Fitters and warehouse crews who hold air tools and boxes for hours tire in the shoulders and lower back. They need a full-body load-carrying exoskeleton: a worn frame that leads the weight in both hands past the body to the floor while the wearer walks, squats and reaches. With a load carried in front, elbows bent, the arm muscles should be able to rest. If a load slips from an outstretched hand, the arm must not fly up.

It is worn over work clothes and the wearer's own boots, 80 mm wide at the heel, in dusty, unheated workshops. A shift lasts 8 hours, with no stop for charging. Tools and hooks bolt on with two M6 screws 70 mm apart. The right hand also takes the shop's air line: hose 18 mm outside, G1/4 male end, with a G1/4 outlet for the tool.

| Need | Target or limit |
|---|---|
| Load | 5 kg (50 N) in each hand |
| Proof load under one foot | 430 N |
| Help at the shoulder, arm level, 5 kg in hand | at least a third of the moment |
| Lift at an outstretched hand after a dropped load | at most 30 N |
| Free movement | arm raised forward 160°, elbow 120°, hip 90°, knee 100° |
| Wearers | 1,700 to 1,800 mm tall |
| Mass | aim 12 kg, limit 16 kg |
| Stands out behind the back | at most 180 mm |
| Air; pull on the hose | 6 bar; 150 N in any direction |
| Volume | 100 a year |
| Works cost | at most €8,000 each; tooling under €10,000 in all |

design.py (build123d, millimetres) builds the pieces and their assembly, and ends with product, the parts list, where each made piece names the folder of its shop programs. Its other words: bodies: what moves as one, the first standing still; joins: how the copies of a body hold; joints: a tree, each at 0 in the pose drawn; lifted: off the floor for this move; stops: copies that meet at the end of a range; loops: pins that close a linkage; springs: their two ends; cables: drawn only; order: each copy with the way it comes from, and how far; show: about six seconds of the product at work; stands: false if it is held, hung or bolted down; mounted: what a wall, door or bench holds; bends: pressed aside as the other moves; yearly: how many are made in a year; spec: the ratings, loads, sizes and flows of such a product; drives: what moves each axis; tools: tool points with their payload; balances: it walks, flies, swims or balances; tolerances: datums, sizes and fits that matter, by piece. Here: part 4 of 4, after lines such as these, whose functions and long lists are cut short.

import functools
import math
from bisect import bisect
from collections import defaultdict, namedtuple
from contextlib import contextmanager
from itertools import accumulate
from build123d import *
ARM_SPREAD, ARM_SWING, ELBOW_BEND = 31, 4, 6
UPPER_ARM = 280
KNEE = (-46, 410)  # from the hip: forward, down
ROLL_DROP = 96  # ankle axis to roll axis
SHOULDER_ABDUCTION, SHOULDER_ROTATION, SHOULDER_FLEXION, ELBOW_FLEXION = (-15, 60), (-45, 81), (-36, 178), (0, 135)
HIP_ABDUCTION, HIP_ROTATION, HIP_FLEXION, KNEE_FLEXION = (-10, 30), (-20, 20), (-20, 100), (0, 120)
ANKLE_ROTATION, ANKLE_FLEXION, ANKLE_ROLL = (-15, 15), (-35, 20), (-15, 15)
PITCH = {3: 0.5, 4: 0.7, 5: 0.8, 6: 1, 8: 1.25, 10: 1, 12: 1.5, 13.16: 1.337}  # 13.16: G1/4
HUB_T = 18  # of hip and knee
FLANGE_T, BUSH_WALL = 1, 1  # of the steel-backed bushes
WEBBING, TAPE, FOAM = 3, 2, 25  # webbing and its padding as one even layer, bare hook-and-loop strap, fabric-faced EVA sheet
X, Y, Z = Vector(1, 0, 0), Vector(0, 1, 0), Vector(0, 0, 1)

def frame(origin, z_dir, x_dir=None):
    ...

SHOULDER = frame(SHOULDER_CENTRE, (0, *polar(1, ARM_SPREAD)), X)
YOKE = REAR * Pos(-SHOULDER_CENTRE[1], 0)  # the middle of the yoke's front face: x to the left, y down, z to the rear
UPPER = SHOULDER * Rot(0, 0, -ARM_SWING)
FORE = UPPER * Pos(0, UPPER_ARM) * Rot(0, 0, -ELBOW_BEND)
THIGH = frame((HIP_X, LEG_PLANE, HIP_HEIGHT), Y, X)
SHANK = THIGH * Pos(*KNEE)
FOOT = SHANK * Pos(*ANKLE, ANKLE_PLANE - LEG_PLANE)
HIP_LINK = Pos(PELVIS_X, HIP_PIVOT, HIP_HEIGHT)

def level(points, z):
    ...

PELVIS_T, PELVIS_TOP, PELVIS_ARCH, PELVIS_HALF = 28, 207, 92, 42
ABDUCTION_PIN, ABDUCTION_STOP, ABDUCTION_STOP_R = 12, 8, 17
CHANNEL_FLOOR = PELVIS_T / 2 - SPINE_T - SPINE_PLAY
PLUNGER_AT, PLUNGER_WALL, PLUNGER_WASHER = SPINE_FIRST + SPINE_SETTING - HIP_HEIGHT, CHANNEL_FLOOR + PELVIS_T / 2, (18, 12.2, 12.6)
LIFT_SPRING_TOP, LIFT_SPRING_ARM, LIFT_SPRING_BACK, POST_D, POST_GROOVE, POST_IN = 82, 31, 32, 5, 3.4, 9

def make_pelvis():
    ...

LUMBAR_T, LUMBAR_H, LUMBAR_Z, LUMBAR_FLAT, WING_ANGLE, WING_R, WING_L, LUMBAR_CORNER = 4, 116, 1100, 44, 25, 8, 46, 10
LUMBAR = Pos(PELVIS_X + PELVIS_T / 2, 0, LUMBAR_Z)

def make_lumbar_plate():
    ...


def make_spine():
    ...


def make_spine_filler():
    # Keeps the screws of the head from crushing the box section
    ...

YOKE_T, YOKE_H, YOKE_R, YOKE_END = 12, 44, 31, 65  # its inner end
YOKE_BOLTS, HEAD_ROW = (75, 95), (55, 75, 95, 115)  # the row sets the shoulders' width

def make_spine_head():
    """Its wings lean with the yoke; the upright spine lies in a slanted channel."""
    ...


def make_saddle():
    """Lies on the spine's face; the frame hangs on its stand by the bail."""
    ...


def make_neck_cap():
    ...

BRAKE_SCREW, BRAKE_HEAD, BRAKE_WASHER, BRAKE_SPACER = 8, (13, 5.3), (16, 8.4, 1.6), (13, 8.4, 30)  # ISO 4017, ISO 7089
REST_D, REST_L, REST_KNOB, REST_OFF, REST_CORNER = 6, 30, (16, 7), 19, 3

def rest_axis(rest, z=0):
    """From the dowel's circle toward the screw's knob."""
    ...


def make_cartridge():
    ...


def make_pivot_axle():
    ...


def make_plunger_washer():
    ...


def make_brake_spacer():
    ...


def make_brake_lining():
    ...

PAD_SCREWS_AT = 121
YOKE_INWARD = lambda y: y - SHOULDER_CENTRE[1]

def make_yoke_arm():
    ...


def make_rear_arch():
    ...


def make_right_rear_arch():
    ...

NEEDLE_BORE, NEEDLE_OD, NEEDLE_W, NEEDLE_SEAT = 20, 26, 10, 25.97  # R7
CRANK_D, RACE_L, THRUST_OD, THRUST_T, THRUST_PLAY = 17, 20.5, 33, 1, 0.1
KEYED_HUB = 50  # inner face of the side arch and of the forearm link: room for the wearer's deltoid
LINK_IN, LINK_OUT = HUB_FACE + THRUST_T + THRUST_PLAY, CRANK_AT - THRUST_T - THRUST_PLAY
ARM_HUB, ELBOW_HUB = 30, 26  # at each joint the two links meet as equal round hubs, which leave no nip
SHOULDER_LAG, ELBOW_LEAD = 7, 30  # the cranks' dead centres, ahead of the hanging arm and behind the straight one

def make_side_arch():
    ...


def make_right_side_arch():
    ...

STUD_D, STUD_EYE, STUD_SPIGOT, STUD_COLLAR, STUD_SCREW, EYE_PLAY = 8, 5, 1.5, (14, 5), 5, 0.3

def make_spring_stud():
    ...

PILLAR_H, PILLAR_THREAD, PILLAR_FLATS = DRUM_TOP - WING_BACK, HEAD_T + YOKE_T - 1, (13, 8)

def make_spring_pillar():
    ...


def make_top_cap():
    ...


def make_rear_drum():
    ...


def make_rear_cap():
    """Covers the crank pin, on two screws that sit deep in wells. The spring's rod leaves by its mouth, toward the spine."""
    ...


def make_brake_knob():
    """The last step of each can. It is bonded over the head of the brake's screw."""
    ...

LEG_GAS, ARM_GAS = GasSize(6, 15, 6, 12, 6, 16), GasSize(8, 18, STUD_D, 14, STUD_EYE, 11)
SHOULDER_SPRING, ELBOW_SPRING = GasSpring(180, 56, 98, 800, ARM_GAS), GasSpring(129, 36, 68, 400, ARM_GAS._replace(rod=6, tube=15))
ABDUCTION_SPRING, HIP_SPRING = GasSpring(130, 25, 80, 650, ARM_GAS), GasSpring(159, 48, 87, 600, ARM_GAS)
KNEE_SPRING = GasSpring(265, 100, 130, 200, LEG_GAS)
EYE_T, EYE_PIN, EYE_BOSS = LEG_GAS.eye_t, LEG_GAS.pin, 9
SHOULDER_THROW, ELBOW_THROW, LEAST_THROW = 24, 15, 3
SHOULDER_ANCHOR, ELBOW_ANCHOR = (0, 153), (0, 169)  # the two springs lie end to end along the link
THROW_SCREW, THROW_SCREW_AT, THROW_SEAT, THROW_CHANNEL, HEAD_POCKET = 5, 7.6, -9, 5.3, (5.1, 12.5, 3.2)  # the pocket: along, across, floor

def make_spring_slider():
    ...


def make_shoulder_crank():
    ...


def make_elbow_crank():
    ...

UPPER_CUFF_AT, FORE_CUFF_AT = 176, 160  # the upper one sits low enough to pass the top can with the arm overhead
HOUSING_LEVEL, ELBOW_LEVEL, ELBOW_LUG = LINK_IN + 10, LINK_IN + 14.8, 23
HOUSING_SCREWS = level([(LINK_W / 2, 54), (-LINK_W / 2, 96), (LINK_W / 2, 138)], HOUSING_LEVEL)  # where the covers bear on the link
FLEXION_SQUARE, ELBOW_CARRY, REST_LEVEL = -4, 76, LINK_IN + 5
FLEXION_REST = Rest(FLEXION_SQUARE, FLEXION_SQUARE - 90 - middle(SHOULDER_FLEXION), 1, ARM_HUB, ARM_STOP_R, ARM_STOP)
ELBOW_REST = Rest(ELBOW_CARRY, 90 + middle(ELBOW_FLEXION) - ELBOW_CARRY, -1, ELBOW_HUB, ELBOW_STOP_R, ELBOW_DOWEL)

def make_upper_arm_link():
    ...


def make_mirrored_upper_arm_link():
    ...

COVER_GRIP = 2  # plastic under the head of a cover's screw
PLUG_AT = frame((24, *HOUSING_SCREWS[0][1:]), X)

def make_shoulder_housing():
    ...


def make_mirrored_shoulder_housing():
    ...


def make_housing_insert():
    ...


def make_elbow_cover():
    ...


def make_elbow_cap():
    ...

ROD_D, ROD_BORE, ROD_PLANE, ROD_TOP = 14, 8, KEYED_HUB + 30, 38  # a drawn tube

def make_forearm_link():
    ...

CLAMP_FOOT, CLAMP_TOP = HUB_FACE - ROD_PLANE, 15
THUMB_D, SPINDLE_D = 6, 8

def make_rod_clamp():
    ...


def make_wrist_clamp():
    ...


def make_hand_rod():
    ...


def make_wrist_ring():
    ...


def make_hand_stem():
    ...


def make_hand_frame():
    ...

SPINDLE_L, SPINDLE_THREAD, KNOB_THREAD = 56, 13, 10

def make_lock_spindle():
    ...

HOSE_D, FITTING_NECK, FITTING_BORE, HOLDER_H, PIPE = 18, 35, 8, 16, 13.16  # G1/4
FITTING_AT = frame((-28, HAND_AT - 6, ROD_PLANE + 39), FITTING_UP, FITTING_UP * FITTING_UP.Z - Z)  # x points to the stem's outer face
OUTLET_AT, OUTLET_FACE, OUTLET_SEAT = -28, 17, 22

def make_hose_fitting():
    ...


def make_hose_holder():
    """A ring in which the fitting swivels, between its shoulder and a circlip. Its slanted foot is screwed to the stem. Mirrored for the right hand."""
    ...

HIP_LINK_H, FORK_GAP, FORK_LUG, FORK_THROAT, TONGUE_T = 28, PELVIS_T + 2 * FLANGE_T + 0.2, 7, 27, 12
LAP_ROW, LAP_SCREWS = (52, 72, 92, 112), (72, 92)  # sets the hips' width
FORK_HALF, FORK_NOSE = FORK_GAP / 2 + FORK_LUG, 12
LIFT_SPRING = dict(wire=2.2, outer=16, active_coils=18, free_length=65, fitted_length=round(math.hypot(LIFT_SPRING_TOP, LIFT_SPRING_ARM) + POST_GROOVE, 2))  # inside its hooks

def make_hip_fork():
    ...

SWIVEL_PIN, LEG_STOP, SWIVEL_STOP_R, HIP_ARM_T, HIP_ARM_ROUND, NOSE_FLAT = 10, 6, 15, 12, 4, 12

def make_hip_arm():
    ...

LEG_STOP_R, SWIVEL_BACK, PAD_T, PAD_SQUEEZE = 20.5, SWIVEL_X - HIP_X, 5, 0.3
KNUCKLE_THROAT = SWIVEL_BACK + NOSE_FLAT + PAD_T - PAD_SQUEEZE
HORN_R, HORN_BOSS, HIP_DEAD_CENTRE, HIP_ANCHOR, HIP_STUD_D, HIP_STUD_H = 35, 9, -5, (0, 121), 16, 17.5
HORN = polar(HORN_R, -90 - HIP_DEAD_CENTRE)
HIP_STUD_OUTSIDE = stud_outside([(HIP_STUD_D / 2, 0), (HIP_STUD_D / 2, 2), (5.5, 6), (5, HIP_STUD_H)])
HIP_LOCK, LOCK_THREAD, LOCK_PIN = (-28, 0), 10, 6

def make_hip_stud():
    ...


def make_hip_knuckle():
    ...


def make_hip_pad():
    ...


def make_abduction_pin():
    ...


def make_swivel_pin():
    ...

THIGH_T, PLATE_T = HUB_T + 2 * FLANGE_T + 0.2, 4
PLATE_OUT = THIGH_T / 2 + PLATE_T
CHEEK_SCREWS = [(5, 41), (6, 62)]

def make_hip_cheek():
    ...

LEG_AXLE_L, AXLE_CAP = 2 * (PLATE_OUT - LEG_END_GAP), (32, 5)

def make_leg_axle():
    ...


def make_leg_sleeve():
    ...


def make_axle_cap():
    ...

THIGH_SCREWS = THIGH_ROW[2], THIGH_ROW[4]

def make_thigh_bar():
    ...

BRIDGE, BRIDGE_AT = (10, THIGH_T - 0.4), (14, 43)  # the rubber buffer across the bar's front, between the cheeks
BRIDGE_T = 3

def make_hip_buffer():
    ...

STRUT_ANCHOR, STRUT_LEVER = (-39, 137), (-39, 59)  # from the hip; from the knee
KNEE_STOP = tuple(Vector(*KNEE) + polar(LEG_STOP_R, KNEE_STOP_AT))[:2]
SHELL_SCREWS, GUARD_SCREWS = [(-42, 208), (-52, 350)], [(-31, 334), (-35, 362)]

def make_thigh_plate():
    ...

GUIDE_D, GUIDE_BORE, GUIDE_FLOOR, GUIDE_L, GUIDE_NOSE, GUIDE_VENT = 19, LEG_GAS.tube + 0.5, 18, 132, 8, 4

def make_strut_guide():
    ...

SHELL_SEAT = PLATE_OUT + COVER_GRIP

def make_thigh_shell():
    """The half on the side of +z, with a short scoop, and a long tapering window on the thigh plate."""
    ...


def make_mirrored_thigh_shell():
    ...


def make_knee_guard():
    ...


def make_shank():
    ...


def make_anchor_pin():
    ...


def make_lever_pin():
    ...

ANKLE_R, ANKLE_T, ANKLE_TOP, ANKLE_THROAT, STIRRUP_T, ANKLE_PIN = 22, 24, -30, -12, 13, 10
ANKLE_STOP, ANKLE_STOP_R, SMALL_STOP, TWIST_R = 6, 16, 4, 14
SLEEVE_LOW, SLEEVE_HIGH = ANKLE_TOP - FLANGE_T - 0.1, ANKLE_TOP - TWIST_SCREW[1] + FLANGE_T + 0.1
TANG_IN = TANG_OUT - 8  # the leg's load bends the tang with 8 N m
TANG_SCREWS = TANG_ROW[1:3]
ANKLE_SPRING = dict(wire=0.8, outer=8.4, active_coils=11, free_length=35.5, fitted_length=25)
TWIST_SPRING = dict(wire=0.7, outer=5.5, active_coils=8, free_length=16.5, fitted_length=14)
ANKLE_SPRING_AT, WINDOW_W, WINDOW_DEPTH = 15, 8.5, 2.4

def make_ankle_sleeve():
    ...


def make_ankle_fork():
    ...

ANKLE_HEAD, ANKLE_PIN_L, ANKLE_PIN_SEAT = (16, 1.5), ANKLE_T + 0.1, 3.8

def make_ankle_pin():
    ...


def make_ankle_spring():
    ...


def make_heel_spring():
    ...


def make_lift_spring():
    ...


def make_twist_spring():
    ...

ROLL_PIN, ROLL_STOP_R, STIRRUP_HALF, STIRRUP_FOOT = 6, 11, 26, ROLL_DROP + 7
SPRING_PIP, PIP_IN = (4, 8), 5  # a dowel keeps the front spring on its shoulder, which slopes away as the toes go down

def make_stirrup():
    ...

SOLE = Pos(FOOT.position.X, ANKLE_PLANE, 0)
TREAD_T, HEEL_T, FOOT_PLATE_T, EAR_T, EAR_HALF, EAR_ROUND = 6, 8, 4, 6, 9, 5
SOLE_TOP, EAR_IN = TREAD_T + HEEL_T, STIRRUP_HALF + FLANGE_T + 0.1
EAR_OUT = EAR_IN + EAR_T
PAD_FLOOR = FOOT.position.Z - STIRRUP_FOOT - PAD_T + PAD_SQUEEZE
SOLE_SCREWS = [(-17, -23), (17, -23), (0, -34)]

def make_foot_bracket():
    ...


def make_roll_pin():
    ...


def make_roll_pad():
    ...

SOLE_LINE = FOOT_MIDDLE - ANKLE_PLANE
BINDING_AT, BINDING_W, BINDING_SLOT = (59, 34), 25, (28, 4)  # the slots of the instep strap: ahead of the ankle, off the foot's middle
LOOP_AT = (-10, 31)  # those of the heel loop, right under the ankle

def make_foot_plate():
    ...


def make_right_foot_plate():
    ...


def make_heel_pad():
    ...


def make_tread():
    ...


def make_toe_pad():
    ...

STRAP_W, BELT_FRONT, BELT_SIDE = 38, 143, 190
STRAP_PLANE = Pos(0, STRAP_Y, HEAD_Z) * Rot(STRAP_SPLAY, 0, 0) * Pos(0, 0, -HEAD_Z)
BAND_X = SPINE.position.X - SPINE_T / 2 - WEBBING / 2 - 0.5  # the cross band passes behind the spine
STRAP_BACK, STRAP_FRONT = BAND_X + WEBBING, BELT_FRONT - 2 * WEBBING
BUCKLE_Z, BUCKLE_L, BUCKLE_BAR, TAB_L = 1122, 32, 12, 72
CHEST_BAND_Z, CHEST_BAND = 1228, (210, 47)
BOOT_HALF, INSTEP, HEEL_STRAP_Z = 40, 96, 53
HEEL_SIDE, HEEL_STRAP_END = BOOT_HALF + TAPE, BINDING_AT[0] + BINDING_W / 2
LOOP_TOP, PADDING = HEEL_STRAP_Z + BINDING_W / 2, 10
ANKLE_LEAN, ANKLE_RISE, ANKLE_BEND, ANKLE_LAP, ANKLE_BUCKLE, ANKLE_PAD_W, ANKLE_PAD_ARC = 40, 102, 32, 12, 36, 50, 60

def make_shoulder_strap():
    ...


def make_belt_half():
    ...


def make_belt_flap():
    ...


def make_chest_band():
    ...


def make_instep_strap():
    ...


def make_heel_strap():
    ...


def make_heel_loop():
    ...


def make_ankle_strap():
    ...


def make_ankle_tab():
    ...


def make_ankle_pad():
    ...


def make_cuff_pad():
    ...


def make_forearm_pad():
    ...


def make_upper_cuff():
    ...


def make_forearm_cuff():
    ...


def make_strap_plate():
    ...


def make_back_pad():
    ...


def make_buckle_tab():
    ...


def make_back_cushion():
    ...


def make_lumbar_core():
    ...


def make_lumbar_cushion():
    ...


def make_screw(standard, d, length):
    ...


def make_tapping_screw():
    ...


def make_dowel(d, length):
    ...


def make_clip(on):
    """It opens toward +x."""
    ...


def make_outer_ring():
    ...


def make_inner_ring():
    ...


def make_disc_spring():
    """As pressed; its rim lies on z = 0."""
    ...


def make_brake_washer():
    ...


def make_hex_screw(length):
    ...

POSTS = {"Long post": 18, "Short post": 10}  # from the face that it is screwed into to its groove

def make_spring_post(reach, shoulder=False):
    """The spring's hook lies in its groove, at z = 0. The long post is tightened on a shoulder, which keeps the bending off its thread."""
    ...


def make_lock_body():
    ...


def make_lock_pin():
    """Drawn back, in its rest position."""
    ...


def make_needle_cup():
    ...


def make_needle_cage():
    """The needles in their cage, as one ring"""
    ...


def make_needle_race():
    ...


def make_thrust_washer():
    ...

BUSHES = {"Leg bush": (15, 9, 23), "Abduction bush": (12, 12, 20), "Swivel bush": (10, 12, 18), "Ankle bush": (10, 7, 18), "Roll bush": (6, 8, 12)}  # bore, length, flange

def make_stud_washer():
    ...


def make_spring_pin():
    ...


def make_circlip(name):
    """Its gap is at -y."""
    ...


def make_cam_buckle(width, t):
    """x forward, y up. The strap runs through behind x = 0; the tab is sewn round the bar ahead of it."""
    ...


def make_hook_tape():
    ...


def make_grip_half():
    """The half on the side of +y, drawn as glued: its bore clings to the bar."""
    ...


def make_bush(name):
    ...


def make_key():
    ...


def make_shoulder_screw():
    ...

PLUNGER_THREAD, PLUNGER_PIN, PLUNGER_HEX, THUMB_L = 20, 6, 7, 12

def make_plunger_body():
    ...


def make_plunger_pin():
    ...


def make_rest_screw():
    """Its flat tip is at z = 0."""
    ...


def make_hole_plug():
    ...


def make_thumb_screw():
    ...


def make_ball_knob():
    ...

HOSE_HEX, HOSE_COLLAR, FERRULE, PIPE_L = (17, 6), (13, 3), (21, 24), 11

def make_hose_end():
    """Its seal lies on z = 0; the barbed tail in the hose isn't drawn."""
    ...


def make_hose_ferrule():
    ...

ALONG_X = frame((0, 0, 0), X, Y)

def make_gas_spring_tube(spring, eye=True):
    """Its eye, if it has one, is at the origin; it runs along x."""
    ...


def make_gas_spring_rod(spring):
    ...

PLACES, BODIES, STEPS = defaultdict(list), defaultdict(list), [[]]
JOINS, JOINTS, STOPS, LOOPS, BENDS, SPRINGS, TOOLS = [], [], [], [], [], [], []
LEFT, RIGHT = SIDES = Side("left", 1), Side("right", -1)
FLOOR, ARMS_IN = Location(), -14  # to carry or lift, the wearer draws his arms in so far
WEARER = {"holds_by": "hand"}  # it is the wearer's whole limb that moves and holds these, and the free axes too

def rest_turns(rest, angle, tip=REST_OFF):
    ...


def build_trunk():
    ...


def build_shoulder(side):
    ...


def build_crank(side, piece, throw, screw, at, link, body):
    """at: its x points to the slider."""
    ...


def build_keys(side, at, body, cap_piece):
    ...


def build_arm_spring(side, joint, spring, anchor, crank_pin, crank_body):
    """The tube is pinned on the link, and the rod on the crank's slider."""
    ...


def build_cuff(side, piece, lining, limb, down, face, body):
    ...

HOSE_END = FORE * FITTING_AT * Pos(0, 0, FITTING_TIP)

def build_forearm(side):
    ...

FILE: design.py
def build_arm(side, side_arch, flexion_stop, top_cap):
    """The springs go in only when both cranks are keyed."""
    elbow = UPPER * Pos(0, UPPER_ARM)
    shoulder_crank, elbow_crank = SHOULDER * Rot(0, 0, 90 - SHOULDER_LAG), FORE * Rot(0, 0, -90 - ELBOW_LEAD)
    with side.group("arm", UPPER, Z, 20):
        link = side.fit(side.handed("Upper-arm link"), UPPER, "upper arm")
        build_crank(side, "Shoulder crank", SHOULDER_THROW, "Throw screw M5x35", shoulder_crank, link, "side arch")
        build_crank(side, "Elbow crank", ELBOW_THROW, "Throw screw M5x25", elbow_crank, link, "forearm")
        with side.group("lower arm", FORE, -Z, 20):
            forearm, elbow_stop = build_forearm(side)
        build_keys(side, elbow_crank, "forearm", "Elbow hub cap")
    build_keys(side, shoulder_crank, "side arch", "Axle cap")
    side.rest_screw("flexion", FLEXION_REST, ARM_SWING, UPPER * rest_axis(FLEXION_REST, REST_LEVEL), "upper arm")
    side.fit("Rest screw", elbow * rest_axis(ELBOW_REST, REST_LEVEL) * Pos(0, 0, REST_OFF), "upper arm", Z, 15)  # backed out; 16 further in, it carries the forearm at ELBOW_CARRY
    build_arm_spring(side, "shoulder", SHOULDER_SPRING, SHOULDER_ANCHOR, shoulder_crank * Pos(SHOULDER_THROW, 0), "side arch")
    build_arm_spring(side, "elbow", ELBOW_SPRING, ELBOW_ANCHOR, elbow_crank * Pos(ELBOW_THROW, 0), "forearm")
    housing = side.fit(side.handed("Shoulder housing"), UPPER, "upper arm", Z, 55)
    side.fit("Housing insert", UPPER, "upper arm", Z, 10, "x", glue=housing)
    cover = side.fit("Elbow cover", elbow, "upper arm", Z, 55, "x")
    side.fit("Elbow cap", elbow, "upper arm", Z, 20, "x", glue=cover)
    for s in (1, -1):
        heads = [(x + s * COVER_GRIP, y, z) for x, y, z in HOUSING_SCREWS if s * x > 0] + [(s * (ELBOW_HUB + 0.2), UPPER_ARM, ELBOW_LEVEL)]
        side.screws("Button screw M3x8", UPPER, heads, "upper arm", s * X)
    side.fit("Hole plug", UPPER * PLUG_AT, "upper arm", Z, 15, press=housing)
    upper = build_cuff(side, "Upper cuff", "Cuff pad", UPPER, UPPER_CUFF_AT, LINK_IN, "upper arm")
    lower = build_cuff(side, "Forearm cuff", "Forearm pad", FORE, FORE_CUFF_AT, KEYED_HUB, "forearm")
    BENDS.extend([a, b] for a in upper for b in lower)  # the two padded loops press each other aside when the elbow is fully bent
    side.hinge("shoulder flexion", "side arch", "upper arm", UPPER * Pos(0, 0, LINK_IN), -Z, SHOULDER_FLEXION, ARM_SWING, [flexion_stop, link], **WEARER,
               after=side.pose(flexion_rest=rest_turns(FLEXION_REST, ARM_SWING), shoulder_abduction=ARMS_IN, shoulder_rotation=0, elbow=0))
    side.hinge("elbow", "upper arm", "forearm", elbow * Pos(0, 0, LINK_IN), -Z, ELBOW_FLEXION, ELBOW_BEND, [elbow_stop, link], **WEARER,
               after=side.pose(shoulder_abduction=0, shoulder_rotation=0, shoulder_flexion=0))
    return upper[0], top_cap


FORK_DOWEL, LEG_DOWEL, SMALL_DOWEL = 40, 30, 16


def build_hip(side, pelvis, belt):
    pivot = HIP_LINK * frame((0, 0, 0), X, Y)
    fork = side.fit("Hip fork", HIP_LINK, "hip link", Y, 45, "z")
    side.pin("Abduction pin", pivot, ABDUCTION_PIN, 2 * FORK_HALF, "hip link")
    stop = side.dowel(ABDUCTION_STOP, FORK_DOWEL, pivot * Pos(ABDUCTION_STOP_R, 0), "hip link", fork)
    eyes = Vector(0, LIFT_SPRING_TOP, -LIFT_SPRING_BACK), Vector(LIFT_SPRING_ARM, 0, -LIFT_SPRING_BACK)
    for piece, eye, body in zip(POSTS, eyes, ("trunk", "hip link")):
        side.fit(piece, pivot * frame(eye, -Z), body, Z, 15)
    side.coil("Lift spring", pivot * frame(eyes[0], eyes[1] - eyes[0], -Z) * Pos(0, 0, -POST_GROOVE / 2), LIFT_SPRING["fitted_length"], "trunk", "hip link", X, 20)
    side.hinge("hip abduction", "trunk", "hip link", pivot, Z, HIP_ABDUCTION, 0, [stop, pelvis], lifted=True)
    swivel = THIGH * frame((SWIVEL_BACK, 0, 0), Y, X)
    with side.group("hip", HIP_LINK, X, 20):
        arm = side.fit("Hip arm", HIP_LINK, "hip link", flip="z")
        side.bushes("Swivel bush", swivel, HIP_LINK_H, arm, "hip link")
        with side.group("hip swivel", THIGH, X, 45):
            knuckle = side.fit("Hip knuckle", THIGH, "knuckle", flip="z")
            side.bushes("Leg bush", THIGH, HUB_T, knuckle, "knuckle")
            BENDS.append([side.fit("Hip pad", THIGH * frame((KNUCKLE_THROAT, 0, 0), -X, Y), "knuckle", Z, 45, glue=knuckle), arm])
        side.pin("Swivel pin", swivel * Rot(0, 0, 180), SWIVEL_PIN, 2 * FORK_HALF, "knuckle")
        stop = side.dowel(LEG_STOP, FORK_DOWEL, swivel * Pos(-SWIVEL_STOP_R, 0), "knuckle", knuckle)
    side.screws("Cap screw M8x25", HIP_LINK, [(-TONGUE_T, y, 0) for y in LAP_SCREWS], "hip link", -X)
    side.hinge("hip rotation", "hip link", "knuckle", swivel, Z, HIP_ROTATION, 0, [stop, arm], lifted=True)
    BENDS.append([belt, knuckle])  # at full abduction the horn meets the belt's lower edge
    return knuckle


def build_foot(side):
    plate = side.fit(side.own("foot plate"), SOLE * Pos(0, 0, SOLE_TOP + FOOT_PLATE_T / 2), "foot")
    bracket = side.fit("Foot bracket", SOLE, "foot", -Z, 40, "x")
    side.screws("Countersunk screw M4x10", SOLE, level(SOLE_SCREWS, SOLE_TOP + FOOT_PLATE_T), "foot")
    heel = side.fit("Heel pad", SOLE * Pos(0, 0, TREAD_T + HEEL_T / 2), "foot", -Z, 15, "z", glue=plate)
    side.fit("Toe pad", SOLE * Pos(0, SOLE_LINE), "foot", X, 40, glue=plate)
    instep = side.work_in("Instep strap", SOLE * frame((BINDING_AT[0], SOLE_LINE, 0), X, Y), "foot", "threaded", "z")
    JOINS.append([instep, plate, "glue"])
    loop = side.work_in("Heel loop", SOLE * frame((LOOP_AT[0], SOLE_LINE, 0), X, Y), "foot", "threaded", "z")
    JOINS.append([loop, plate, "glue"])
    side.fit("Tread", SOLE * Pos(0, 0, TREAD_T / 2), "foot", -Z, 10, "z", glue=[heel, bracket])
    heel_strap = side.fit("Heel strap", SOLE * Pos(0, SOLE_LINE, HEEL_STRAP_Z), "foot", -X, 30, sew=[instep, loop])
    slope = SOLE * Pos(LOOP_AT[0], SOLE_LINE, HEEL_STRAP_Z) * Rot(0, ANKLE_LEAN, 0) * frame((0, 0, 0), X, Y)  # x outward, y up the strap
    with side.group("binding", slope, Y, 40):
        strap = side.fit("Ankle strap", slope, "foot", flip="z")
        side.fit("Ankle pad", slope * frame((TAPE / 2, ANKLE_RISE - TAPE / 2, 0), Z, -X), "foot", Y, 10, "z", glue=strap)
        buckle = side.fit("Ankle buckle", slope * frame((-HEEL_SIDE - TAPE / 2, ANKLE_BUCKLE, 0), -Z, -X), "foot", -Y, 45, "z", clamp=strap)
        tab = side.fit("Ankle tab", slope * frame((-HEEL_SIDE - TAPE, 0, 0), -X, Z), "foot", -Y, 20, "z", sew=buckle)
    JOINS.extend([copy, heel_strap, "sew"] for copy in (strap, tab))
    return bracket, side.fit("Roll pad", SOLE * Pos(0, 0, PAD_FLOOR), "foot", Z, 35, glue=bracket)


def build_ankle(side):
    """On the right side, fork and sleeve are turned half round."""
    fore = side.sign
    roll = FOOT * frame((0, ROLL_DROP, 0), X, Y)
    stirrup = side.fit("Stirrup", FOOT, "stirrup", flip="z")
    side.bushes("Ankle bush", FOOT, STIRRUP_T, stirrup, "stirrup")
    side.bushes("Roll bush", roll, 2 * STIRRUP_HALF, stirrup, "stirrup")
    side.dowel(*SPRING_PIP, FOOT * frame((ANKLE_SPRING_AT, PIP_IN - SPRING_PIP[1] / 2, 0), -Y), "stirrup", stirrup)
    with side.group("ankle joint", FOOT, -Y, 60):
        fork = side.fit("Ankle fork", FOOT, "ankle fork", flip="x")
        length = TWIST_SPRING["fitted_length"]
        side.coil("Twist spring", FOOT * Pos(fore * TWIST_R, (ANKLE_TOP + SLEEVE_LOW) / 2, -length / 2), length, "ankle fork", "shank", -Y, 10, window=True)
        with side.group("ankle top", FOOT, -Y, 15):
            ankle_sleeve = side.fit("Ankle sleeve", FOOT, "shank", flip="x")
            side.bushes("Ankle bush", FOOT * frame((0, (SLEEVE_LOW + SLEEVE_HIGH) / 2, 0), Y), SLEEVE_LOW - SLEEVE_HIGH, ankle_sleeve, "shank")
            stop = side.dowel(SMALL_STOP, SMALL_DOWEL, FOOT * frame((-fore * TWIST_R, ANKLE_TOP - 5, 0), Y), "shank", ankle_sleeve)
        side.fit("Shoulder screw", FOOT * frame((0, ANKLE_TOP, 0), -Y), "ankle fork", Z, 40)
        side.hinge("ankle rotation", "shank", "ankle fork", FOOT * Pos(0, ANKLE_TOP), Y, ANKLE_ROTATION, 0, [stop, fork], lifted=True)
        length = ANKLE_SPRING["fitted_length"]
        for piece, s in (("Ankle spring", 1), ("Heel spring", -1)):
            side.coil(piece, FOOT * frame((s * ANKLE_SPRING_AT, -length, 0), Y), length, "ankle fork", "stirrup", Z, 50)
    stop = side.dowel(ANKLE_STOP, ANKLE_T, FOOT * Pos(0, ANKLE_STOP_R), "ankle fork", fork)
    side.fit("Ankle pin", FOOT * Pos(0, 0, -ANKLE_T / 2), "ankle fork", -Z, ANKLE_T + 2, press=fork)
    side.axle_cap(FOOT * Pos(0, 0, ANKLE_PIN_L - ANKLE_T / 2), "ankle fork", "Countersunk screw M6x12")
    side.hinge("ankle flexion", "ankle fork", "stirrup", FOOT, -Z, ANKLE_FLEXION, 0, [stop, stirrup], lifted=True)
    with side.group("sole", FOOT, Y, 35):
        bracket, roll_pad = build_foot(side)
    BENDS.append([roll_pad, stirrup])
    side.pin("Roll pin", roll * Rot(0, 0, 180), ROLL_PIN, 2 * EAR_OUT, "foot")
    stop = side.dowel(SMALL_STOP, SMALL_DOWEL, FOOT * frame((1 - STIRRUP_HALF, ROLL_DROP - ROLL_STOP_R, 0), -X), "stirrup", stirrup)
    side.dowel(SMALL_STOP, SMALL_DOWEL, FOOT * frame((STIRRUP_HALF - 1, ROLL_DROP - ROLL_STOP_R, 0), X), "stirrup", stirrup)  # bears half of the load
    side.hinge("ankle roll", "stirrup", "foot", roll, Z, ANKLE_ROLL, 0, [stop, bracket], **WEARER, lifted=True)


def build_leg_axle(side, at, stop_at, plates):
    side.fit("Leg axle", at * Pos(0, 0, -LEG_AXLE_L / 2), "thigh", Z, LEG_AXLE_L + 5)
    for s in (1, -1):
        side.axle_cap(at * frame((0, 0, s * PLATE_OUT), s * Z), "thigh", "Countersunk screw M6x12")
    return side.dowel(LEG_STOP, LEG_DOWEL, THIGH * Pos(*stop_at), "thigh", plates)


def build_sleeve(side, at):
    side.fit("Leg sleeve", at * Pos(0, 0, -THIGH_T / 2), "thigh", Z, THIGH_T + 5)


def build_strut(side, anchor, lever):
    way = (lever - anchor).normalized()
    at, idle = THIGH * frame(anchor, Z, way), (lever - anchor).length - KNEE_SPRING.length + LEG_GAS.end - GUIDE_FLOOR
    with side.group("strut", THIGH, -X, 40):
        side.fit("Strut guide", at * ALONG_X, "strut guide")
        side.gas_spring("knee", KNEE_SPRING, THIGH, lever - way * KNEE_SPRING.length, lever, "shank", way, GUIDE_L - GUIDE_FLOOR)
    side.hinge("knee spring eye", "thigh", "strut guide", at, Z)
    side.slide("knee idle stroke", "strut guide", "knee spring tube", at * Pos(GUIDE_L, 0), (-idle, 0), comes_out=True)


def build_hip_strut(side):
    lock, seats = THIGH * Pos(*HIP_LOCK, PLATE_OUT), ((HORN, "knuckle"), (HIP_ANCHOR, "thigh"))
    side.step([side.place(part, lock, "thigh") for part in ("Hip lock body", "Hip lock pin")], lock, Z, 15)
    for seat, body in seats:
        side.fit("Hip stud", THIGH * Pos(*seat, HUB_T / 2), body, Z, 10)
    top = HUB_T / 2 + HIP_STUD_OUTSIDE[-1][1]
    tube = side.gas_spring("hip", HIP_SPRING, THIGH, *level((HORN, HIP_ANCHOR), top - (STUD_EYE + EYE_PLAY) / 2), "thigh", Z, 20)
    side.hinge("hip spring eye", "knuckle", "hip spring tube", tube, Z)
    for seat, body in seats:
        side.stud_screw(THIGH * Pos(*seat, top), body, "Button screw M5x35")


def build_leg(side, knuckle):
    def pair(piece, screw, points):
        copies = []
        for s in (1, -1):
            copies.append(side.fit(piece, THIGH * Pos(0, 0, s * (PLATE_OUT - PLATE_T / 2)), "thigh", s * Z, 10, "z"))
            side.screws(screw, THIGH, level(points, s * PLATE_OUT), "thigh", s * Z)
        return copies

    build_sleeve(side, THIGH)
    with side.group("leg", THIGH, Y, 50):
        bar = side.fit("Thigh bar", THIGH, "thigh", flip="z")
        side.fit("Hip buffer", THIGH * frame((BRIDGE_AT[0] + BRIDGE_T / 2, BRIDGE_AT[1], 0), X, Y), "thigh", Z, 10, glue=bar)
        cheeks, plates = pair("Hip cheek", "Button screw M5x12", CHEEK_SCREWS), pair("Thigh plate", "Button screw M6x12", THIGH_SCREWS)
        side.fit("Knee guard", THIGH, "thigh", X, 50, "z")
        for s in (1, -1):
            side.screws("Tapping screw 2.9x13", THIGH, level(GUARD_SCREWS, s * PLATE_OUT), "thigh", s * Z)
        with side.group("lower leg", THIGH, Y, 55):
            shank = side.fit("Shank", SHANK, "shank", flip="z")
            side.bushes("Leg bush", SHANK, HUB_T, shank, "shank")
            build_sleeve(side, SHANK)
            with side.group("ankle and foot", FOOT, -Z, 30):
                build_ankle(side)
            side.screws("Countersunk screw M5x20", FOOT, level(TANG_SCREWS, TANG_IN), "shank", -Z)
        stop = build_leg_axle(side, SHANK, KNEE_STOP, plates)
        lever = Vector(*KNEE) + STRUT_LEVER
        build_strut(side, Vector(*STRUT_ANCHOR), lever)
        side.pin("Anchor pin", THIGH * frame(STRUT_ANCHOR, -Z, X), EYE_PIN, 2 * PLATE_OUT, "thigh")
        side.pin("Lever pin", THIGH * frame(lever, -Z, X), EYE_PIN, HUB_T, "shank")
        for piece, s in (("Thigh shell", side.sign), ("Mirrored thigh shell", -side.sign)):
            side.fit(piece, THIGH * Rot(0 if piece == "Thigh shell" else 180, 0, 0), "thigh", side.sign * Z, 25, "z")
            side.screws("Button screw M3x6", THIGH, level(SHELL_SCREWS, s * SHELL_SEAT), "thigh", s * Z)
    side.hinge("knee", "thigh", "shank", SHANK, Z, KNEE_FLEXION, 0, [stop, shank], **WEARER, lifted=True, after=side.pose(hip_abduction=0, hip_rotation=0, hip_flexion=0))
    stop = build_leg_axle(side, THIGH, (0, LEG_STOP_R), cheeks)
    side.hinge("hip flexion", "knuckle", "thigh", THIGH, -Z, HIP_FLEXION, 0, [stop, knuckle], **WEARER, lifted=True)
    build_hip_strut(side)


def build_harness(lumbar, belts, arms):
    facing = lambda x, y, z: frame((x, y, z), X, Y)
    on_yoke = lambda across, ahead: YOKE * frame((across, 0, -ahead), -Z, X)
    straps = []
    for side, belt in zip(SIDES, belts):
        back_pad = side.fit("Back pad", on_yoke(0, WEBBING / 2), "trunk", Z, 10, "z")
        side.strap_plate(on_yoke(PAD_SCREWS_AT, WEBBING), "trunk", "Button screw M4x16")
        tab = side.fit("Buckle tab", STRAP_PLANE * facing(BELT_FRONT - WEBBING, 0, BUCKLE_Z + BUCKLE_BAR), "trunk", -Z, 10, "z", sew=belt)
        buckle = side.fit("Cam buckle", STRAP_PLANE * frame((STRAP_FRONT + WEBBING / 2, 0, BUCKLE_Z), -Y, X), "trunk", Y, 20, "z", sew=tab)
        straps.append(side.fit("Shoulder strap", STRAP_PLANE * frame((0, 0, 0), -Y, X), "trunk", Y, 320, "z", sew=back_pad, clamp=buckle))
        side.fit("Back cushion", on_yoke(0, 2 * WEBBING + PADDING / 2), "trunk", side.sign * Z, 10, "z", glue=straps[-1])
    BENDS.extend([strap, copy] for strap, arm in zip(straps, arms) for copy in arm)  # a raised arm's loop brushes the strap, and so does the top cap at full abduction
    LEFT.fit("Chest band", facing(BAND_X, 0, CHEST_BAND_Z), "trunk", -Z, 30, sew=straps)
    under = lumbar
    for piece, k in (("Lumbar core", 0.5), ("Lumbar cushion", 1.5)):
        under = LEFT.fit(piece, LUMBAR * facing(LUMBAR_T + k * FOAM, 0, 0), "trunk", glue=under)


PELVIS_COPY, LUMBAR_COPY, BELT_COPIES = build_trunk()
ARM_COPIES = []
for each, belt_copy in zip(SIDES, BELT_COPIES):
    build_leg(each, build_hip(each, PELVIS_COPY, belt_copy))
    ARM_COPIES.append(build_arm(each, *build_shoulder(each)))
build_harness(LUMBAR_COPY, BELT_COPIES, ARM_COPIES)

AL5052, AL6061, AL7075, STAINLESS, ALLOY = "aluminium 5052-H32", "aluminium 6061-T6", "aluminium 7075-T6", "stainless steel 303", "alloy steel 42CrMo4"
SILVER, BLACK, WHITE, LIGHT, GREY = "aluminium", "#2b2e30 paint", "#eef1f3 paint", "#bcc6c6 paint", "#7f8d8e paint"
YELLOW, PALE, RED, RUBBER = "#e6e619 fabric", "#dde3e3 fabric", "#b0121f plastic", "black rubber"
MADE = {
    (AL6061, LIGHT): ["Hand stem"],
    (AL6061, WHITE): ["Spine", "Rod clamp", "Wrist clamp", "Hose holder", "Left foot plate", "Right foot plate"],
    (AL6061, BLACK): ["Spine head", "Upper-arm link", "Mirrored upper-arm link", "Axle cap"],
    (AL6061, SILVER): ["Spine filler", "Brake spacer", "Plunger washer"],
    (AL7075, WHITE): ["Yoke arm", "Rear drum"],
    (AL7075, LIGHT): ["Pelvis", "Ankle fork", "Hip fork", "Hip arm", "Hip knuckle", "Thigh bar", "Shank", "Stirrup"],
    (AL7075, GREY): ["Thigh plate"],
    (AL7075, BLACK): ["Top cap", "Pivot axle", "Forearm link", "Hip cheek", "Ankle sleeve", "Foot bracket"],
    (AL7075, SILVER): ["Cartridge", "Spring pillar", "Shoulder crank", "Elbow crank", "Leg axle", "Hand rod"],
    (AL5052, BLACK): ["Left rear arch", "Right rear arch", "Left side arch", "Right side arch", "Strap plate"],
    (AL5052, LIGHT): ["Hand frame"],
    (AL5052, WHITE): ["Lumbar plate"],
    (STAINLESS, "stainless steel"): ["Abduction pin", "Anchor pin", "Leg sleeve"],
    (ALLOY, "zinc steel"): ["Lock spindle"],
    (ALLOY, "blackened steel"): ["Spring stud", "Hip stud", "Spring slider", "Swivel pin", "Lever pin", "Ankle pin", "Roll pin"],
    ("spring steel", "steel"): ["Ankle spring", "Heel spring", "Twist spring", "Lift spring"],
    ("phenolic laminate", "#3a342e plastic"): ["Brake lining"],
    ("PA12", WHITE): ["Neck cap", "Rear cap", "Shoulder housing", "Mirrored shoulder housing", "Elbow cap"],
    ("PA12", BLACK): ["Saddle", "Brake knob", "Housing insert", "Elbow cover", "Knee guard"],
    ("PA12", LIGHT): ["Thigh shell", "Mirrored thigh shell"],
    ("acetal (POM)", RED): ["Hose fitting"],
    ("acetal (POM)", "#bcc6c6 plastic"): ["Strut guide"],
    ("rubber", RUBBER): ["Hip pad", "Hip buffer", "Roll pad", "Heel pad", "Tread", "Toe pad", "Wrist ring"],
    ("fabric", YELLOW): ["Shoulder strap", "Belt half", "Belt flap", "Chest band", "Back pad", "Buckle tab", "Upper cuff", "Forearm cuff"],
    ("fabric", PALE): ["Instep strap", "Heel strap", "Heel loop", "Ankle strap", "Ankle tab"],
    ("foam", YELLOW): ["Back cushion", "Cuff pad", "Forearm pad"],
    ("foam", PALE): ["Lumbar core", "Lumbar cushion", "Ankle pad"],
}
PIECES = {name: {"folder": name.lower().replace(" ", "_").replace("-", "_"), "material": material, "finish": finish} for (material, finish), names in MADE.items() for name in names}
PIECES.update({"Elbow hub cap": dict(PIECES["Axle cap"], finish=WHITE)})


def thread(male, d, start, end):
    return {"threads": [{"male": male, "d": d, "pitch": PITCH[d], "from": list(start), "to": list(end)}]}


def unit(name, material, finish, grams, **more):
    return {"bought": name, "material": material, "finish": finish, "grams": grams, **more}


PIECES["Lock spindle"].update(thread(True, SPINDLE_D, (0, 0, 0), (0, 0, SPINDLE_THREAD)))
PIECES["Spring pillar"].update(thread(True, 8, (0, 0, -4), (0, 0, -PILLAR_THREAD)))
PIECES["Yoke arm"].update(thread(False, 8, *((YOKE_INWARD(YOKE_BOLTS[0]), 0, z) for z in (0, YOKE_T))))
PIECES["Hip cheek"].update(thread(False, LOCK_THREAD, *((*HIP_LOCK, s * PLATE_T / 2) for s in (1, -1))))
PIECES["Pelvis"].update(thread(False, 12, (0, PLUNGER_AT, -PELVIS_T / 2), (0, PLUNGER_AT, CHANNEL_FLOOR)))
PIECES["Rod clamp"].update(thread(False, THUMB_D, (0, CLAMP_TOP, 0), (0, ROD_D / 2, 0)))
PIECES["Wrist clamp"].update(thread(False, SPINDLE_D, (0, CLAMP_TOP, 0), (0, ROD_D / 2, 0)))
STANDARDS = {"Button screw": "ISO7380", "Cap screw": "ISO4762", "Hex screw": "ISO4017", "Countersunk screw": "ISO10642", "Tapping screw": "TAPPING", "Clip": "DIN6799"}
PIECES.update({name: {"bought": f"{STANDARDS[name.rpartition(' ')[0]]} {name.split()[-1]}"} for name in PLACES if name.rpartition(" ")[0] in STANDARDS})
STEEL = 7.85e-3  # grams in a cubic millimetre
for bush_name, sizes in BUSHES.items():
    sold_as = f"flanged composite bush {sizes[0]} x {sizes[0] + 2 * BUSH_WALL} x {sizes[1]}, flange {sizes[2]}"
    PIECES[bush_name] = unit(sold_as, "mild steel strip with sintered bronze and PTFE lining", "tin-plated steel", round(STEEL * make_bush(bush_name).volume, 1))
for dowel_name in [name for name in PLACES if name.startswith("Dowel")]:
    sizes = [int(size) for size in dowel_name.split()[-1].split("x")]
    PIECES[dowel_name] = unit(f"hardened dowel pin {sizes[0]} m6 x {sizes[1]}, steel, ISO 8734", "hardened steel, 60 HRC", "ground steel", round(STEEL * make_dowel(*sizes).volume, 1))
EXTENSION_SPEED = {"Shoulder": 80, "Elbow": 50, "Abduction": 70, "Hip": 130}
for joint_name, gas, tube_grams, rod_grams in (("Shoulder", SHOULDER_SPRING, 77, 45), ("Elbow", ELBOW_SPRING, 43, 20), ("Abduction", ABDUCTION_SPRING, 68, 38),
                                               ("Hip", HIP_SPRING, 71, 41), ("Knee", KNEE_SPRING, 62, 36)):
    sizes = f"{gas.size.rod}/{gas.size.tube}, stroke {gas.stroke}"
    sold_as = (f"gas spring {sizes}, length {gas.length - gas.size.end}, {gas.newtons} N, eye on the rod, plain cylinder end" if gas is KNEE_SPRING else
               f"gas spring with eyes {sizes}, length {gas.length}, {gas.newtons} N, eye holes {gas.size.pin}, for any position, extension damped to {EXTENSION_SPEED[joint_name]} mm/s")
    PIECES[f"{joint_name} spring tube"] = unit(sold_as, "mild steel S235", "black paint", tube_grams)
    PIECES[f"{joint_name} spring rod"] = unit(sold_as, "steel C35", "blackened steel", rod_grams)
BEARING = "flanged ball bearing F6902-2RS, 15 x 28 x 7"
PLUNGER = "index plunger M12x1.5, pin 6, travel 6, no rest position"
HIP_PLUNGER = "mini index plunger for plate, M10x1, pin 6, travel 7, with rest position"
NEEDLES = "drawn cup needle bearing HK2010, 20 x 26 x 10"
HOSE_COUPLING = "crimped air hose end, hose 10 x 18, G1/4 male with captive NBR seal, 17 across flats, 16 bar"
PIECES.update({
    "Needle cup": unit(NEEDLES, "case-hardened sheet steel", "bright steel", 6.7),
    "Needle cage": unit(NEEDLES, "bearing steel 100Cr6 needles in a steel cage", "bright steel", 5.3),
    "Needle race": unit("hardened and ground inner ring IR 17 x 20 x 20.5", "bearing steel 100Cr6, 60 HRC", "ground steel", 14),
    "Thrust washer": unit(f"thrust washer {NEEDLE_OD} x {THRUST_OD} x {THRUST_T}, acetal", "acetal (POM)", "black plastic", 0.9),
    "Rest screw": unit("thumb screw M6 x 30, 12.9, full thread, flat tip, nylon locking strip, knurled knob 16", "alloy steel 12.9", "blackened steel", 9, **thread(True, REST_D, (0, 0, REST_L), (0, 0, 0))),
    **{f"Throw screw M5x{length}": unit(f"adjusting screw M5 x {length}, socket cap, 12.9, full thread, nylon locking strip", "alloy steel 12.9", "blackened steel", grams,
                                        **thread(True, THROW_SCREW, (0, 0, 0), (0, 0, -length))) for length, grams in ((25, 4.9), (35, 6.1))},
    "Hole plug": unit("ribbed hole plug for a 6.6 hole, head 13, black", "LDPE", "black plastic", 0.5),
    "Ankle buckle": unit("cam buckle, a clip for 25 mm webbing, acetal, 500 N", "acetal (POM)", "#dde3e3 plastic", 8),
    "Stud washer": {"bought": f"ISO7089 M{STUD_SCREW}"},
    "Spring pin": unit("slotted spring pin ISO 8752 4 x 20, heavy duty, 11.24 kN", "spring steel", "oiled spring steel", 1.2),
    "Circlip": unit("shaft circlip DIN 471 35 x 1.5, groove 33 x 1.6", "spring steel", "blackened spring steel", 4.1, flexible=True),
    "Axle circlip": unit("shaft circlip DIN 471 15 x 1, groove 14.3 x 1.1", "spring steel", "blackened spring steel", 0.7, flexible=True),
    "Cam buckle": unit("cam buckle, a clip for 38 mm webbing, acetal, 700 N", "acetal (POM)", "#e6e619 plastic", 14),
    "Hook tape": unit("sew-on hook tape, 50 wide, cut 100 long", "fabric", YELLOW, 1.5),
    "Grip half": unit("half of a rubber tube 8 x 24, cut 82 long and halved lengthwise", "rubber", RUBBER, 20),
    "Bearing outer ring": unit(BEARING, "bearing steel 100Cr6", "steel", 10),
    "Bearing inner ring": unit(BEARING, "bearing steel 100Cr6", "steel", 9),
    "Plunger body": unit(PLUNGER, "zinc steel", "zinc steel", 16, **thread(True, 12, (0, 0, -1), (0, 0, -PLUNGER_THREAD))),
    "Plunger pin": unit(PLUNGER, "steel pin, blackened, with a pa6 knob", "black", 16),
    "Hip lock body": unit(HIP_PLUNGER, "steel", "blackened steel", 4.6, **thread(True, LOCK_THREAD, (0, 0, 0), (0, 0, -PLATE_T))),
    "Hip lock pin": unit(HIP_PLUNGER, "steel pin, hardened, with a pa6 knob", "black", 9),
    "Disc spring": unit("disc spring DIN 2093, 20 x 8.2 x 1, free height 1.55, 1290 N", "spring steel", "blackened spring steel", 2),
    "Brake washer": {"bought": f"ISO7089 M{BRAKE_SCREW}"},
    **{name: unit(f"grooved anchor post for an extension spring, M5 x {reach + POST_IN + 12}, {form}", "steel C45", "zinc steel", grams, **thread(True, POST_D, (0, 0, spare - reach), (0, 0, -reach - POST_IN)))
       for (name, reach), (form, spare, grams) in zip(POSTS.items(), (("socket head, with shoulder", 0, 9.9), ("socket head", 2, 5.4)))},
    "Key": unit("square-ended parallel key DIN6885 B 5 x 5 x 9, steel C45", "steel C45", "steel", 1.8),
    "Shoulder screw": unit("shoulder screw 10 x 20, M8, ISO 7379, 12.9", "alloy steel 12.9", "blackened steel", 26.6, **thread(True, 8, (0, 0, -2.8), (0, 0, -13))),
    "Thumb screw": unit("knurled thumb screw M6 x 12, low, head 24 x 5", STAINLESS, "stainless steel", 19.3, **thread(True, 6, (0, 0, 0), (0, 0, -THUMB_L))),
    "Hose end": unit(HOSE_COUPLING, "nickel-plated brass", "chrome", 27, **thread(True, PIPE, (0, 0, 0), (0, 0, PIPE_L))),
    "Hose ferrule": unit(HOSE_COUPLING, "aluminium", "#a01228 paint", 7),
    "Ball knob": unit("ball knob 20 mm, M6, black", "phenolic plastic", "polished black plastic", 5.3, **thread(False, 6, (0, 0, 0), (0, 0, 11))),
})

# The air hose hangs from its fitting and runs away over the floor; its free run is given on the trunk, which stands still
HOSE_START = HOSE_END * Pos(0, 0, -HOSE_HEX[1] - HOSE_COLLAR[1])
HOSE_RUN = [((-40, -582, 740), (0, 0.2, -1)), ((-40, -541, 539), (0, 0.22, -1)), ((-40, -486, 314), (0, 0.28, -1)), ((-40, -422, 120), (-0.1, 0.2, -1)),
            ((-110, -500, HOSE_D / 2), (-0.5, -1, 0)), ((-246, -678, HOSE_D / 2), (-1, -0.4, 0)), ((-445, -704, HOSE_D / 2), (-1, 0, 0)), ((-846, -755, HOSE_D / 2), (-1, -0.25, 0))]

def stance(seconds, left, right):
    drawn = {joint["name"]: 0 for joint in JOINTS if joint["name"].endswith("knee spring") or joint["type"] == "hinge" and "spring" not in joint["name"]}
    return {"move": {**drawn, **LEFT.pose(**left), **RIGHT.pose(**right)}, "seconds": seconds}


ASIDE, SWEEP = dict(hip_abduction=18, hip_rotation=12, ankle_rotation=10, ankle_roll=-12), dict(shoulder_abduction=12, shoulder_rotation=32, elbow=40)
CARRY, STEP = dict(shoulder_abduction=ARMS_IN, elbow=ELBOW_CARRY - ELBOW_BEND), dict(hip_flexion=45, knee=65, ankle_flexion=10)
LIFT, REACH = dict(shoulder_abduction=ARMS_IN, shoulder_flexion=92, elbow=28), dict(shoulder_abduction=26, shoulder_rotation=-42, shoulder_flexion=64, elbow=10)
SHOW = [stance(1.1, ASIDE | SWEEP, SWEEP), stance(1, CARRY, CARRY | STEP), stance(1, CARRY | STEP, CARRY), stance(1.2, LIFT, LIFT), stance(0.9, REACH, REACH), stance(1, {}, {})]


def copies(name, piece):
    return [at * piece for at in PLACES[name]]


if __name__ == "__main__":
    assembly = Compound(children=[
        *copies("Pelvis", make_pelvis()),  # Pelvis
        *copies("Spine", make_spine()),  # Spine
        *copies("Spine filler", make_spine_filler()),  # Spine filler
        *copies("Spine head", make_spine_head()),  # Spine head
        *copies("Saddle", make_saddle()),  # Saddle
        *copies("Neck cap", make_neck_cap()),  # Neck cap
        *copies("Lumbar plate", make_lumbar_plate()),  # Lumbar plate
        *copies("Belt half", make_belt_half()),  # Belt half
        *copies("Strap plate", make_strap_plate()),  # Strap plate
        *copies("Belt flap", make_belt_flap()),  # Belt flap
        *copies("Plunger washer", make_plunger_washer()),  # Plunger washer
        *copies("Hip fork", make_hip_fork()),  # Hip fork
        *copies("Abduction pin", make_abduction_pin()),  # Abduction pin
        *copies("Hip arm", make_hip_arm()),  # Hip arm
        *copies("Hip knuckle", make_hip_knuckle()),  # Hip knuckle
        *copies("Hip pad", make_hip_pad()),  # Hip pad
        *copies("Swivel pin", make_swivel_pin()),  # Swivel pin
        *copies("Leg sleeve", make_leg_sleeve()),  # Leg sleeve
        *copies("Thigh bar", make_thigh_bar()),  # Thigh bar
        *copies("Hip cheek", make_hip_cheek()),  # Hip cheek
        *copies("Thigh plate", make_thigh_plate()),  # Thigh plate
        *copies("Knee guard", make_knee_guard()),  # Knee guard
        *copies("Shank", make_shank()),  # Shank
        *copies("Stirrup", make_stirrup()),  # Stirrup
        *copies("Left foot plate", make_foot_plate()),  # Left foot plate
        *copies("Foot bracket", make_foot_bracket()),  # Foot bracket
        *copies("Heel pad", make_heel_pad()),  # Heel pad
        *copies("Tread", make_tread()),  # Tread
        *copies("Toe pad", make_toe_pad()),  # Toe pad
        *copies("Roll pad", make_roll_pad()),  # Roll pad
        *copies("Roll pin", make_roll_pin()),  # Roll pin
        *copies("Ankle fork", make_ankle_fork()),  # Ankle fork
        *copies("Twist spring", make_twist_spring()),  # Twist spring
        *copies("Ankle sleeve", make_ankle_sleeve()),  # Ankle sleeve
        *copies("Ankle spring", make_ankle_spring()),  # Ankle spring
        *copies("Ankle pin", make_ankle_pin()),  # Ankle pin
        *copies("Leg axle", make_leg_axle()),  # Leg axle
        *copies("Axle cap", make_axle_cap()),  # Axle cap
        *copies("Strut guide", make_strut_guide()),  # Strut guide
        *copies("Anchor pin", make_anchor_pin()),  # Anchor pin
        *copies("Lever pin", make_lever_pin()),  # Lever pin
        *copies("Thigh shell", make_thigh_shell()),  # Thigh shell
        *copies("Mirrored thigh shell", make_mirrored_thigh_shell()),  # Mirrored thigh shell
        *copies("Yoke arm", make_yoke_arm()),  # Yoke arm
        *copies("Cartridge", make_cartridge()),  # Cartridge
        *copies("Left rear arch", make_rear_arch()),  # Left rear arch
        *copies("Pivot axle", make_pivot_axle()),  # Pivot axle
        *copies("Left side arch", make_side_arch()),  # Left side arch
        *copies("Top cap", make_top_cap()),  # Top cap
        *copies("Rear cap", make_rear_cap()),  # Rear cap
        *copies("Upper-arm link", make_upper_arm_link()),  # Upper-arm link
        *copies("Shoulder crank", make_shoulder_crank()),  # Shoulder crank
        *copies("Spring stud", make_spring_stud()),  # Spring stud
        *copies("Elbow crank", make_elbow_crank()),  # Elbow crank
        *copies("Forearm link", make_forearm_link()),  # Forearm link
        *copies("Rod clamp", make_rod_clamp()),  # Rod clamp
        *copies("Wrist clamp", make_wrist_clamp()),  # Wrist clamp
        *copies("Hand stem", make_hand_stem()),  # Hand stem
        *copies("Hand rod", make_hand_rod()),  # Hand rod
        *copies("Hand frame", make_hand_frame()),  # Hand frame
        *copies("Lock spindle", make_lock_spindle()),  # Lock spindle
        *copies("Shoulder housing", make_shoulder_housing()),  # Shoulder housing
        *copies("Housing insert", make_housing_insert()),  # Housing insert
        *copies("Elbow cover", make_elbow_cover()),  # Elbow cover
        *copies("Elbow cap", make_elbow_cap()),  # Elbow cap
        *copies("Upper cuff", make_upper_cuff()),  # Upper cuff
        *copies("Forearm cuff", make_forearm_cuff()),  # Forearm cuff
        *copies("Right foot plate", make_right_foot_plate()),  # Right foot plate
        *copies("Right rear arch", make_right_rear_arch()),  # Right rear arch
        *copies("Right side arch", make_right_side_arch()),  # Right side arch
        *copies("Hose holder", make_hose_holder()),  # Hose holder
        *copies("Hose fitting", make_hose_fitting()),  # Hose fitting
        *copies("Back pad", make_back_pad()),  # Back pad
        *copies("Shoulder strap", make_shoulder_strap()),  # Shoulder strap
        *copies("Chest band", make_chest_band()),  # Chest band
        *copies("Mirrored upper-arm link", make_mirrored_upper_arm_link()),  # Mirrored upper-arm link
        *copies("Mirrored shoulder housing", make_mirrored_shoulder_housing()),  # Mirrored shoulder housing
        *copies("Heel spring", make_heel_spring()),  # Heel spring
        *copies("Hip buffer", make_hip_buffer()),  # Hip buffer
        *copies("Instep strap", make_instep_strap()),  # Instep strap
        *copies("Heel strap", make_heel_strap()),  # Heel strap
        *copies("Buckle tab", make_buckle_tab()),  # Buckle tab
        *copies("Back cushion", make_back_cushion()),  # Back cushion
        *copies("Lumbar core", make_lumbar_core()),  # Lumbar core
        *copies("Lumbar cushion", make_lumbar_cushion()),  # Lumbar cushion
        *copies("Spring slider", make_spring_slider()),  # Spring slider
        *copies("Wrist ring", make_wrist_ring()),  # Wrist ring
        *copies("Cuff pad", make_cuff_pad()),  # Cuff pad
        *copies("Forearm pad", make_forearm_pad()),  # Forearm pad
        *copies("Heel loop", make_heel_loop()),  # Heel loop
        *copies("Ankle strap", make_ankle_strap()),  # Ankle strap
        *copies("Ankle tab", make_ankle_tab()),  # Ankle tab
        *copies("Ankle pad", make_ankle_pad()),  # Ankle pad
        *copies("Rear drum", make_rear_drum()),  # Rear drum
        *copies("Brake lining", make_brake_lining()),  # Brake lining
        *copies("Brake knob", make_brake_knob()),  # Brake knob
        *copies("Brake spacer", make_brake_spacer()),  # Brake spacer
        *copies("Spring pillar", make_spring_pillar()),  # Spring pillar
        *copies("Hip stud", make_hip_stud()),  # Hip stud
        *copies("Lift spring", make_lift_spring()),  # Lift spring
        *copies("Elbow hub cap", make_axle_cap()),  # Elbow hub cap
        *copies("Abduction bush", make_bush("Abduction bush")),  # Abduction bush
        *copies("Ankle bush", make_bush("Ankle bush")),  # Ankle bush
        *copies("Ball knob", make_ball_knob()),  # Ball knob
        *copies("Bearing inner ring", make_inner_ring()),  # Bearing inner ring
        *copies("Bearing outer ring", make_outer_ring()),  # Bearing outer ring
        *copies("Button screw M3x6", make_screw("ISO7380", 3, 6)),  # Button screw M3x6
        *copies("Button screw M3x8", make_screw("ISO7380", 3, 8)),  # Button screw M3x8
        *copies("Button screw M4x10", make_screw("ISO7380", 4, 10)),  # Button screw M4x10
        *copies("Button screw M4x12", make_screw("ISO7380", 4, 12)),  # Button screw M4x12
        *copies("Button screw M4x16", make_screw("ISO7380", 4, 16)),  # Button screw M4x16
        *copies("Button screw M5x12", make_screw("ISO7380", 5, 12)),  # Button screw M5x12
        *copies("Button screw M5x30", make_screw("ISO7380", 5, 30)),  # Button screw M5x30
        *copies("Button screw M6x12", make_screw("ISO7380", 6, 12)),  # Button screw M6x12
        *copies("Button screw M6x16", make_screw("ISO7380", 6, 16)),  # Button screw M6x16
        *copies("Cam buckle", make_cam_buckle(STRAP_W, WEBBING)),  # Cam buckle
        *copies("Ankle buckle", make_cam_buckle(BINDING_W, TAPE)),  # Ankle buckle
        *copies("Cap screw M5x45", make_screw("ISO4762", 5, 45)),  # Cap screw M5x45
        *copies("Cap screw M8x25", make_screw("ISO4762", 8, 25)),  # Cap screw M8x25
        *copies("Circlip", make_circlip("Circlip")),  # Circlip
        *copies("Axle circlip", make_circlip("Axle circlip")),  # Axle circlip
        *copies("Clip 5", make_clip(6)),  # Clip 5
        *copies("Clip 6", make_clip(8)),  # Clip 6
        *copies("Clip 8", make_clip(10)),  # Clip 8
        *copies("Clip 9", make_clip(12)),  # Clip 9
        *copies("Countersunk screw M4x10", make_screw("ISO10642", 4, 10)),  # Countersunk screw M4x10
        *copies("Countersunk screw M4x12", make_screw("ISO10642", 4, 12)),  # Countersunk screw M4x12
        *copies("Countersunk screw M5x20", make_screw("ISO10642", 5, 20)),  # Countersunk screw M5x20
        *copies("Countersunk screw M6x12", make_screw("ISO10642", 6, 12)),  # Countersunk screw M6x12
        *copies("Countersunk screw M6x16", make_screw("ISO10642", 6, 16)),  # Countersunk screw M6x16
        *copies("Dowel 4x16", make_dowel(4, 16)),  # Dowel 4x16
        *copies("Dowel 4x8", make_dowel(4, 8)),  # Dowel 4x8
        *copies("Dowel 6x24", make_dowel(6, 24)),  # Dowel 6x24
        *copies("Dowel 6x30", make_dowel(6, 30)),  # Dowel 6x30
        *copies("Dowel 6x40", make_dowel(6, 40)),  # Dowel 6x40
        *copies("Dowel 8x20", make_dowel(8, 20)),  # Dowel 8x20
        *copies("Dowel 8x40", make_dowel(8, 40)),  # Dowel 8x40
        *copies("Elbow spring rod", make_gas_spring_rod(ELBOW_SPRING)),  # Elbow spring rod
        *copies("Elbow spring tube", make_gas_spring_tube(ELBOW_SPRING)),  # Elbow spring tube
        *copies("Hook tape", make_hook_tape()),  # Hook tape
        *copies("Grip half", make_grip_half()),  # Grip half
        *copies("Hose end", make_hose_end()),  # Hose end
        *copies("Hose ferrule", make_hose_ferrule()),  # Hose ferrule
        *copies("Key", make_key()),  # Key
        *copies("Knee spring rod", make_gas_spring_rod(KNEE_SPRING)),  # Knee spring rod
        *copies("Knee spring tube", make_gas_spring_tube(KNEE_SPRING, eye=False)),  # Knee spring tube
        *copies("Leg bush", make_bush("Leg bush")),  # Leg bush
        *copies("Hole plug", make_hole_plug()),  # Hole plug
        *copies("Rest screw", make_rest_screw()),  # Rest screw
        *copies("Needle cage", make_needle_cage()),  # Needle cage
        *copies("Needle cup", make_needle_cup()),  # Needle cup
        *copies("Needle race", make_needle_race()),  # Needle race
        *copies("Plunger body", make_plunger_body()),  # Plunger body
        *copies("Plunger pin", make_plunger_pin()),  # Plunger pin
        *copies("Roll bush", make_bush("Roll bush")),  # Roll bush
        *copies("Shoulder screw", make_shoulder_screw()),  # Shoulder screw
        *copies("Shoulder spring rod", make_gas_spring_rod(SHOULDER_SPRING)),  # Shoulder spring rod
        *copies("Shoulder spring tube", make_gas_spring_tube(SHOULDER_SPRING)),  # Shoulder spring tube
        *copies("Spring pin", make_spring_pin()),  # Spring pin
        *copies("Stud washer", make_stud_washer()),  # Stud washer
        *copies("Swivel bush", make_bush("Swivel bush")),  # Swivel bush
        *copies("Tapping screw 2.9x13", make_tapping_screw()),  # Tapping screw 2.9x13
        *copies("Throw screw M5x25", make_screw("ISO4762", 5, 25)),  # Throw screw M5x25
        *copies("Throw screw M5x35", make_screw("ISO4762", 5, 35)),  # Throw screw M5x35
        *copies("Thrust washer", make_thrust_washer()),  # Thrust washer
        *copies("Disc spring", make_disc_spring()),  # Disc spring
        *copies("Brake washer", make_brake_washer()),  # Brake washer
        *copies("Hex screw M8x20", make_hex_screw(20)),  # Hex screw M8x20
        *copies("Hex screw M8x50", make_hex_screw(50)),  # Hex screw M8x50
        *copies("Button screw M5x20", make_screw("ISO7380", 5, 20)),  # Button screw M5x20
        *copies("Button screw M5x35", make_screw("ISO7380", 5, 35)),  # Button screw M5x35
        *copies("Button screw M8x25", make_screw("ISO7380", 8, 25)),  # Button screw M8x25
        *copies("Dowel 3x8", make_dowel(3, 8)),  # Dowel 3x8
        *copies("Dowel 6x20", make_dowel(6, 20)),  # Dowel 6x20
        *copies("Dowel 8x16", make_dowel(8, 16)),  # Dowel 8x16
        *copies("Abduction spring rod", make_gas_spring_rod(ABDUCTION_SPRING)),  # Abduction spring rod
        *copies("Abduction spring tube", make_gas_spring_tube(ABDUCTION_SPRING)),  # Abduction spring tube
        *copies("Hip spring rod", make_gas_spring_rod(HIP_SPRING)),  # Hip spring rod
        *copies("Hip spring tube", make_gas_spring_tube(HIP_SPRING)),  # Hip spring tube
        *copies("Hip lock body", make_lock_body()),  # Hip lock body
        *copies("Hip lock pin", make_lock_pin()),  # Hip lock pin
        *copies("Long post", make_spring_post(POSTS["Long post"], shoulder=True)),  # Long post
        *copies("Short post", make_spring_post(POSTS["Short post"])),  # Short post
        *copies("Thumb screw", make_thumb_screw()),  # Thumb screw
    ])

product = {
    "name": "Full-body load-carrying exoskeleton",
    "yearly": 100,
    "pieces": PIECES,
    "bodies": dict(BODIES),
    # Screws in metal and the ball knobs go in with medium thread locker, which no join names
    "joins": JOINS,
    # Spine, shoulder width, hip width, thighs, shanks, hand rods, the cranks' throws and the elbow rests are set to the wearer and the job, and stand fixed at that setting
    # "lifted": the wearer raises that one foot, not the whole frame
    "joints": JOINTS,
    "stops": STOPS,
    "loops": LOOPS,
    "bends": BENDS,
    "springs": SPRINGS,
    # No rail, motor or sensor: springs and the wearer move it, and its brakes are set by hand. The only line is the air hose of the hand tool.
    "cables": [{"d": HOSE_D, "finish": "#8e1230 rubber", "through": [[RIGHT.body("forearm"), RIGHT.point(HOSE_START), RIGHT.way(HOSE_START, -Z)], *(["trunk", list(at), list(way)] for at, way in HOSE_RUN)]}],
    "order": STEPS[0],  # the gas springs of arms and hips go on in a fitting clamp, with their pins furthest apart
    "tolerances": {"together": [["Pivot axle", side.own(arch)] for side in SIDES for arch in ("rear arch", "side arch")]},
    "show": SHOW,
    "drives": [],
    "tools": TOOLS,
    "balances": True,  # its wearer keeps the balance
    "stands": False,
    "mounted": [LUMBAR_COPY],
    "spec": {
        "grams": 12000,
        "loads": [{"on": "Hand frame-1", "newtons": 50, "way": [0, 0, -1]}, {"on": "Left foot plate-1", "newtons": 430, "way": [0, 0, 1], "at": LEFT.point(SOLE * Pos(0, -20, SOLE_TOP))},
                  {"on": "Hose fitting-1", "newtons": 150, "way": RIGHT.way(HOSE_END, -Z), "at": RIGHT.point(HOSE_END)},
                  {"on": "Hose fitting-1", "newtons": 150, "way": RIGHT.way(HOSE_END, -Y), "at": RIGHT.point(HOSE_END)}],
        "flows": [{"of": "air", "bar": 6, "bore": FITTING_BORE, "in": RIGHT.point(HOSE_END), "out": RIGHT.point(FORE * FITTING_AT * Pos(0, 3 - OUTLET_FACE, OUTLET_AT))}],
    },
}
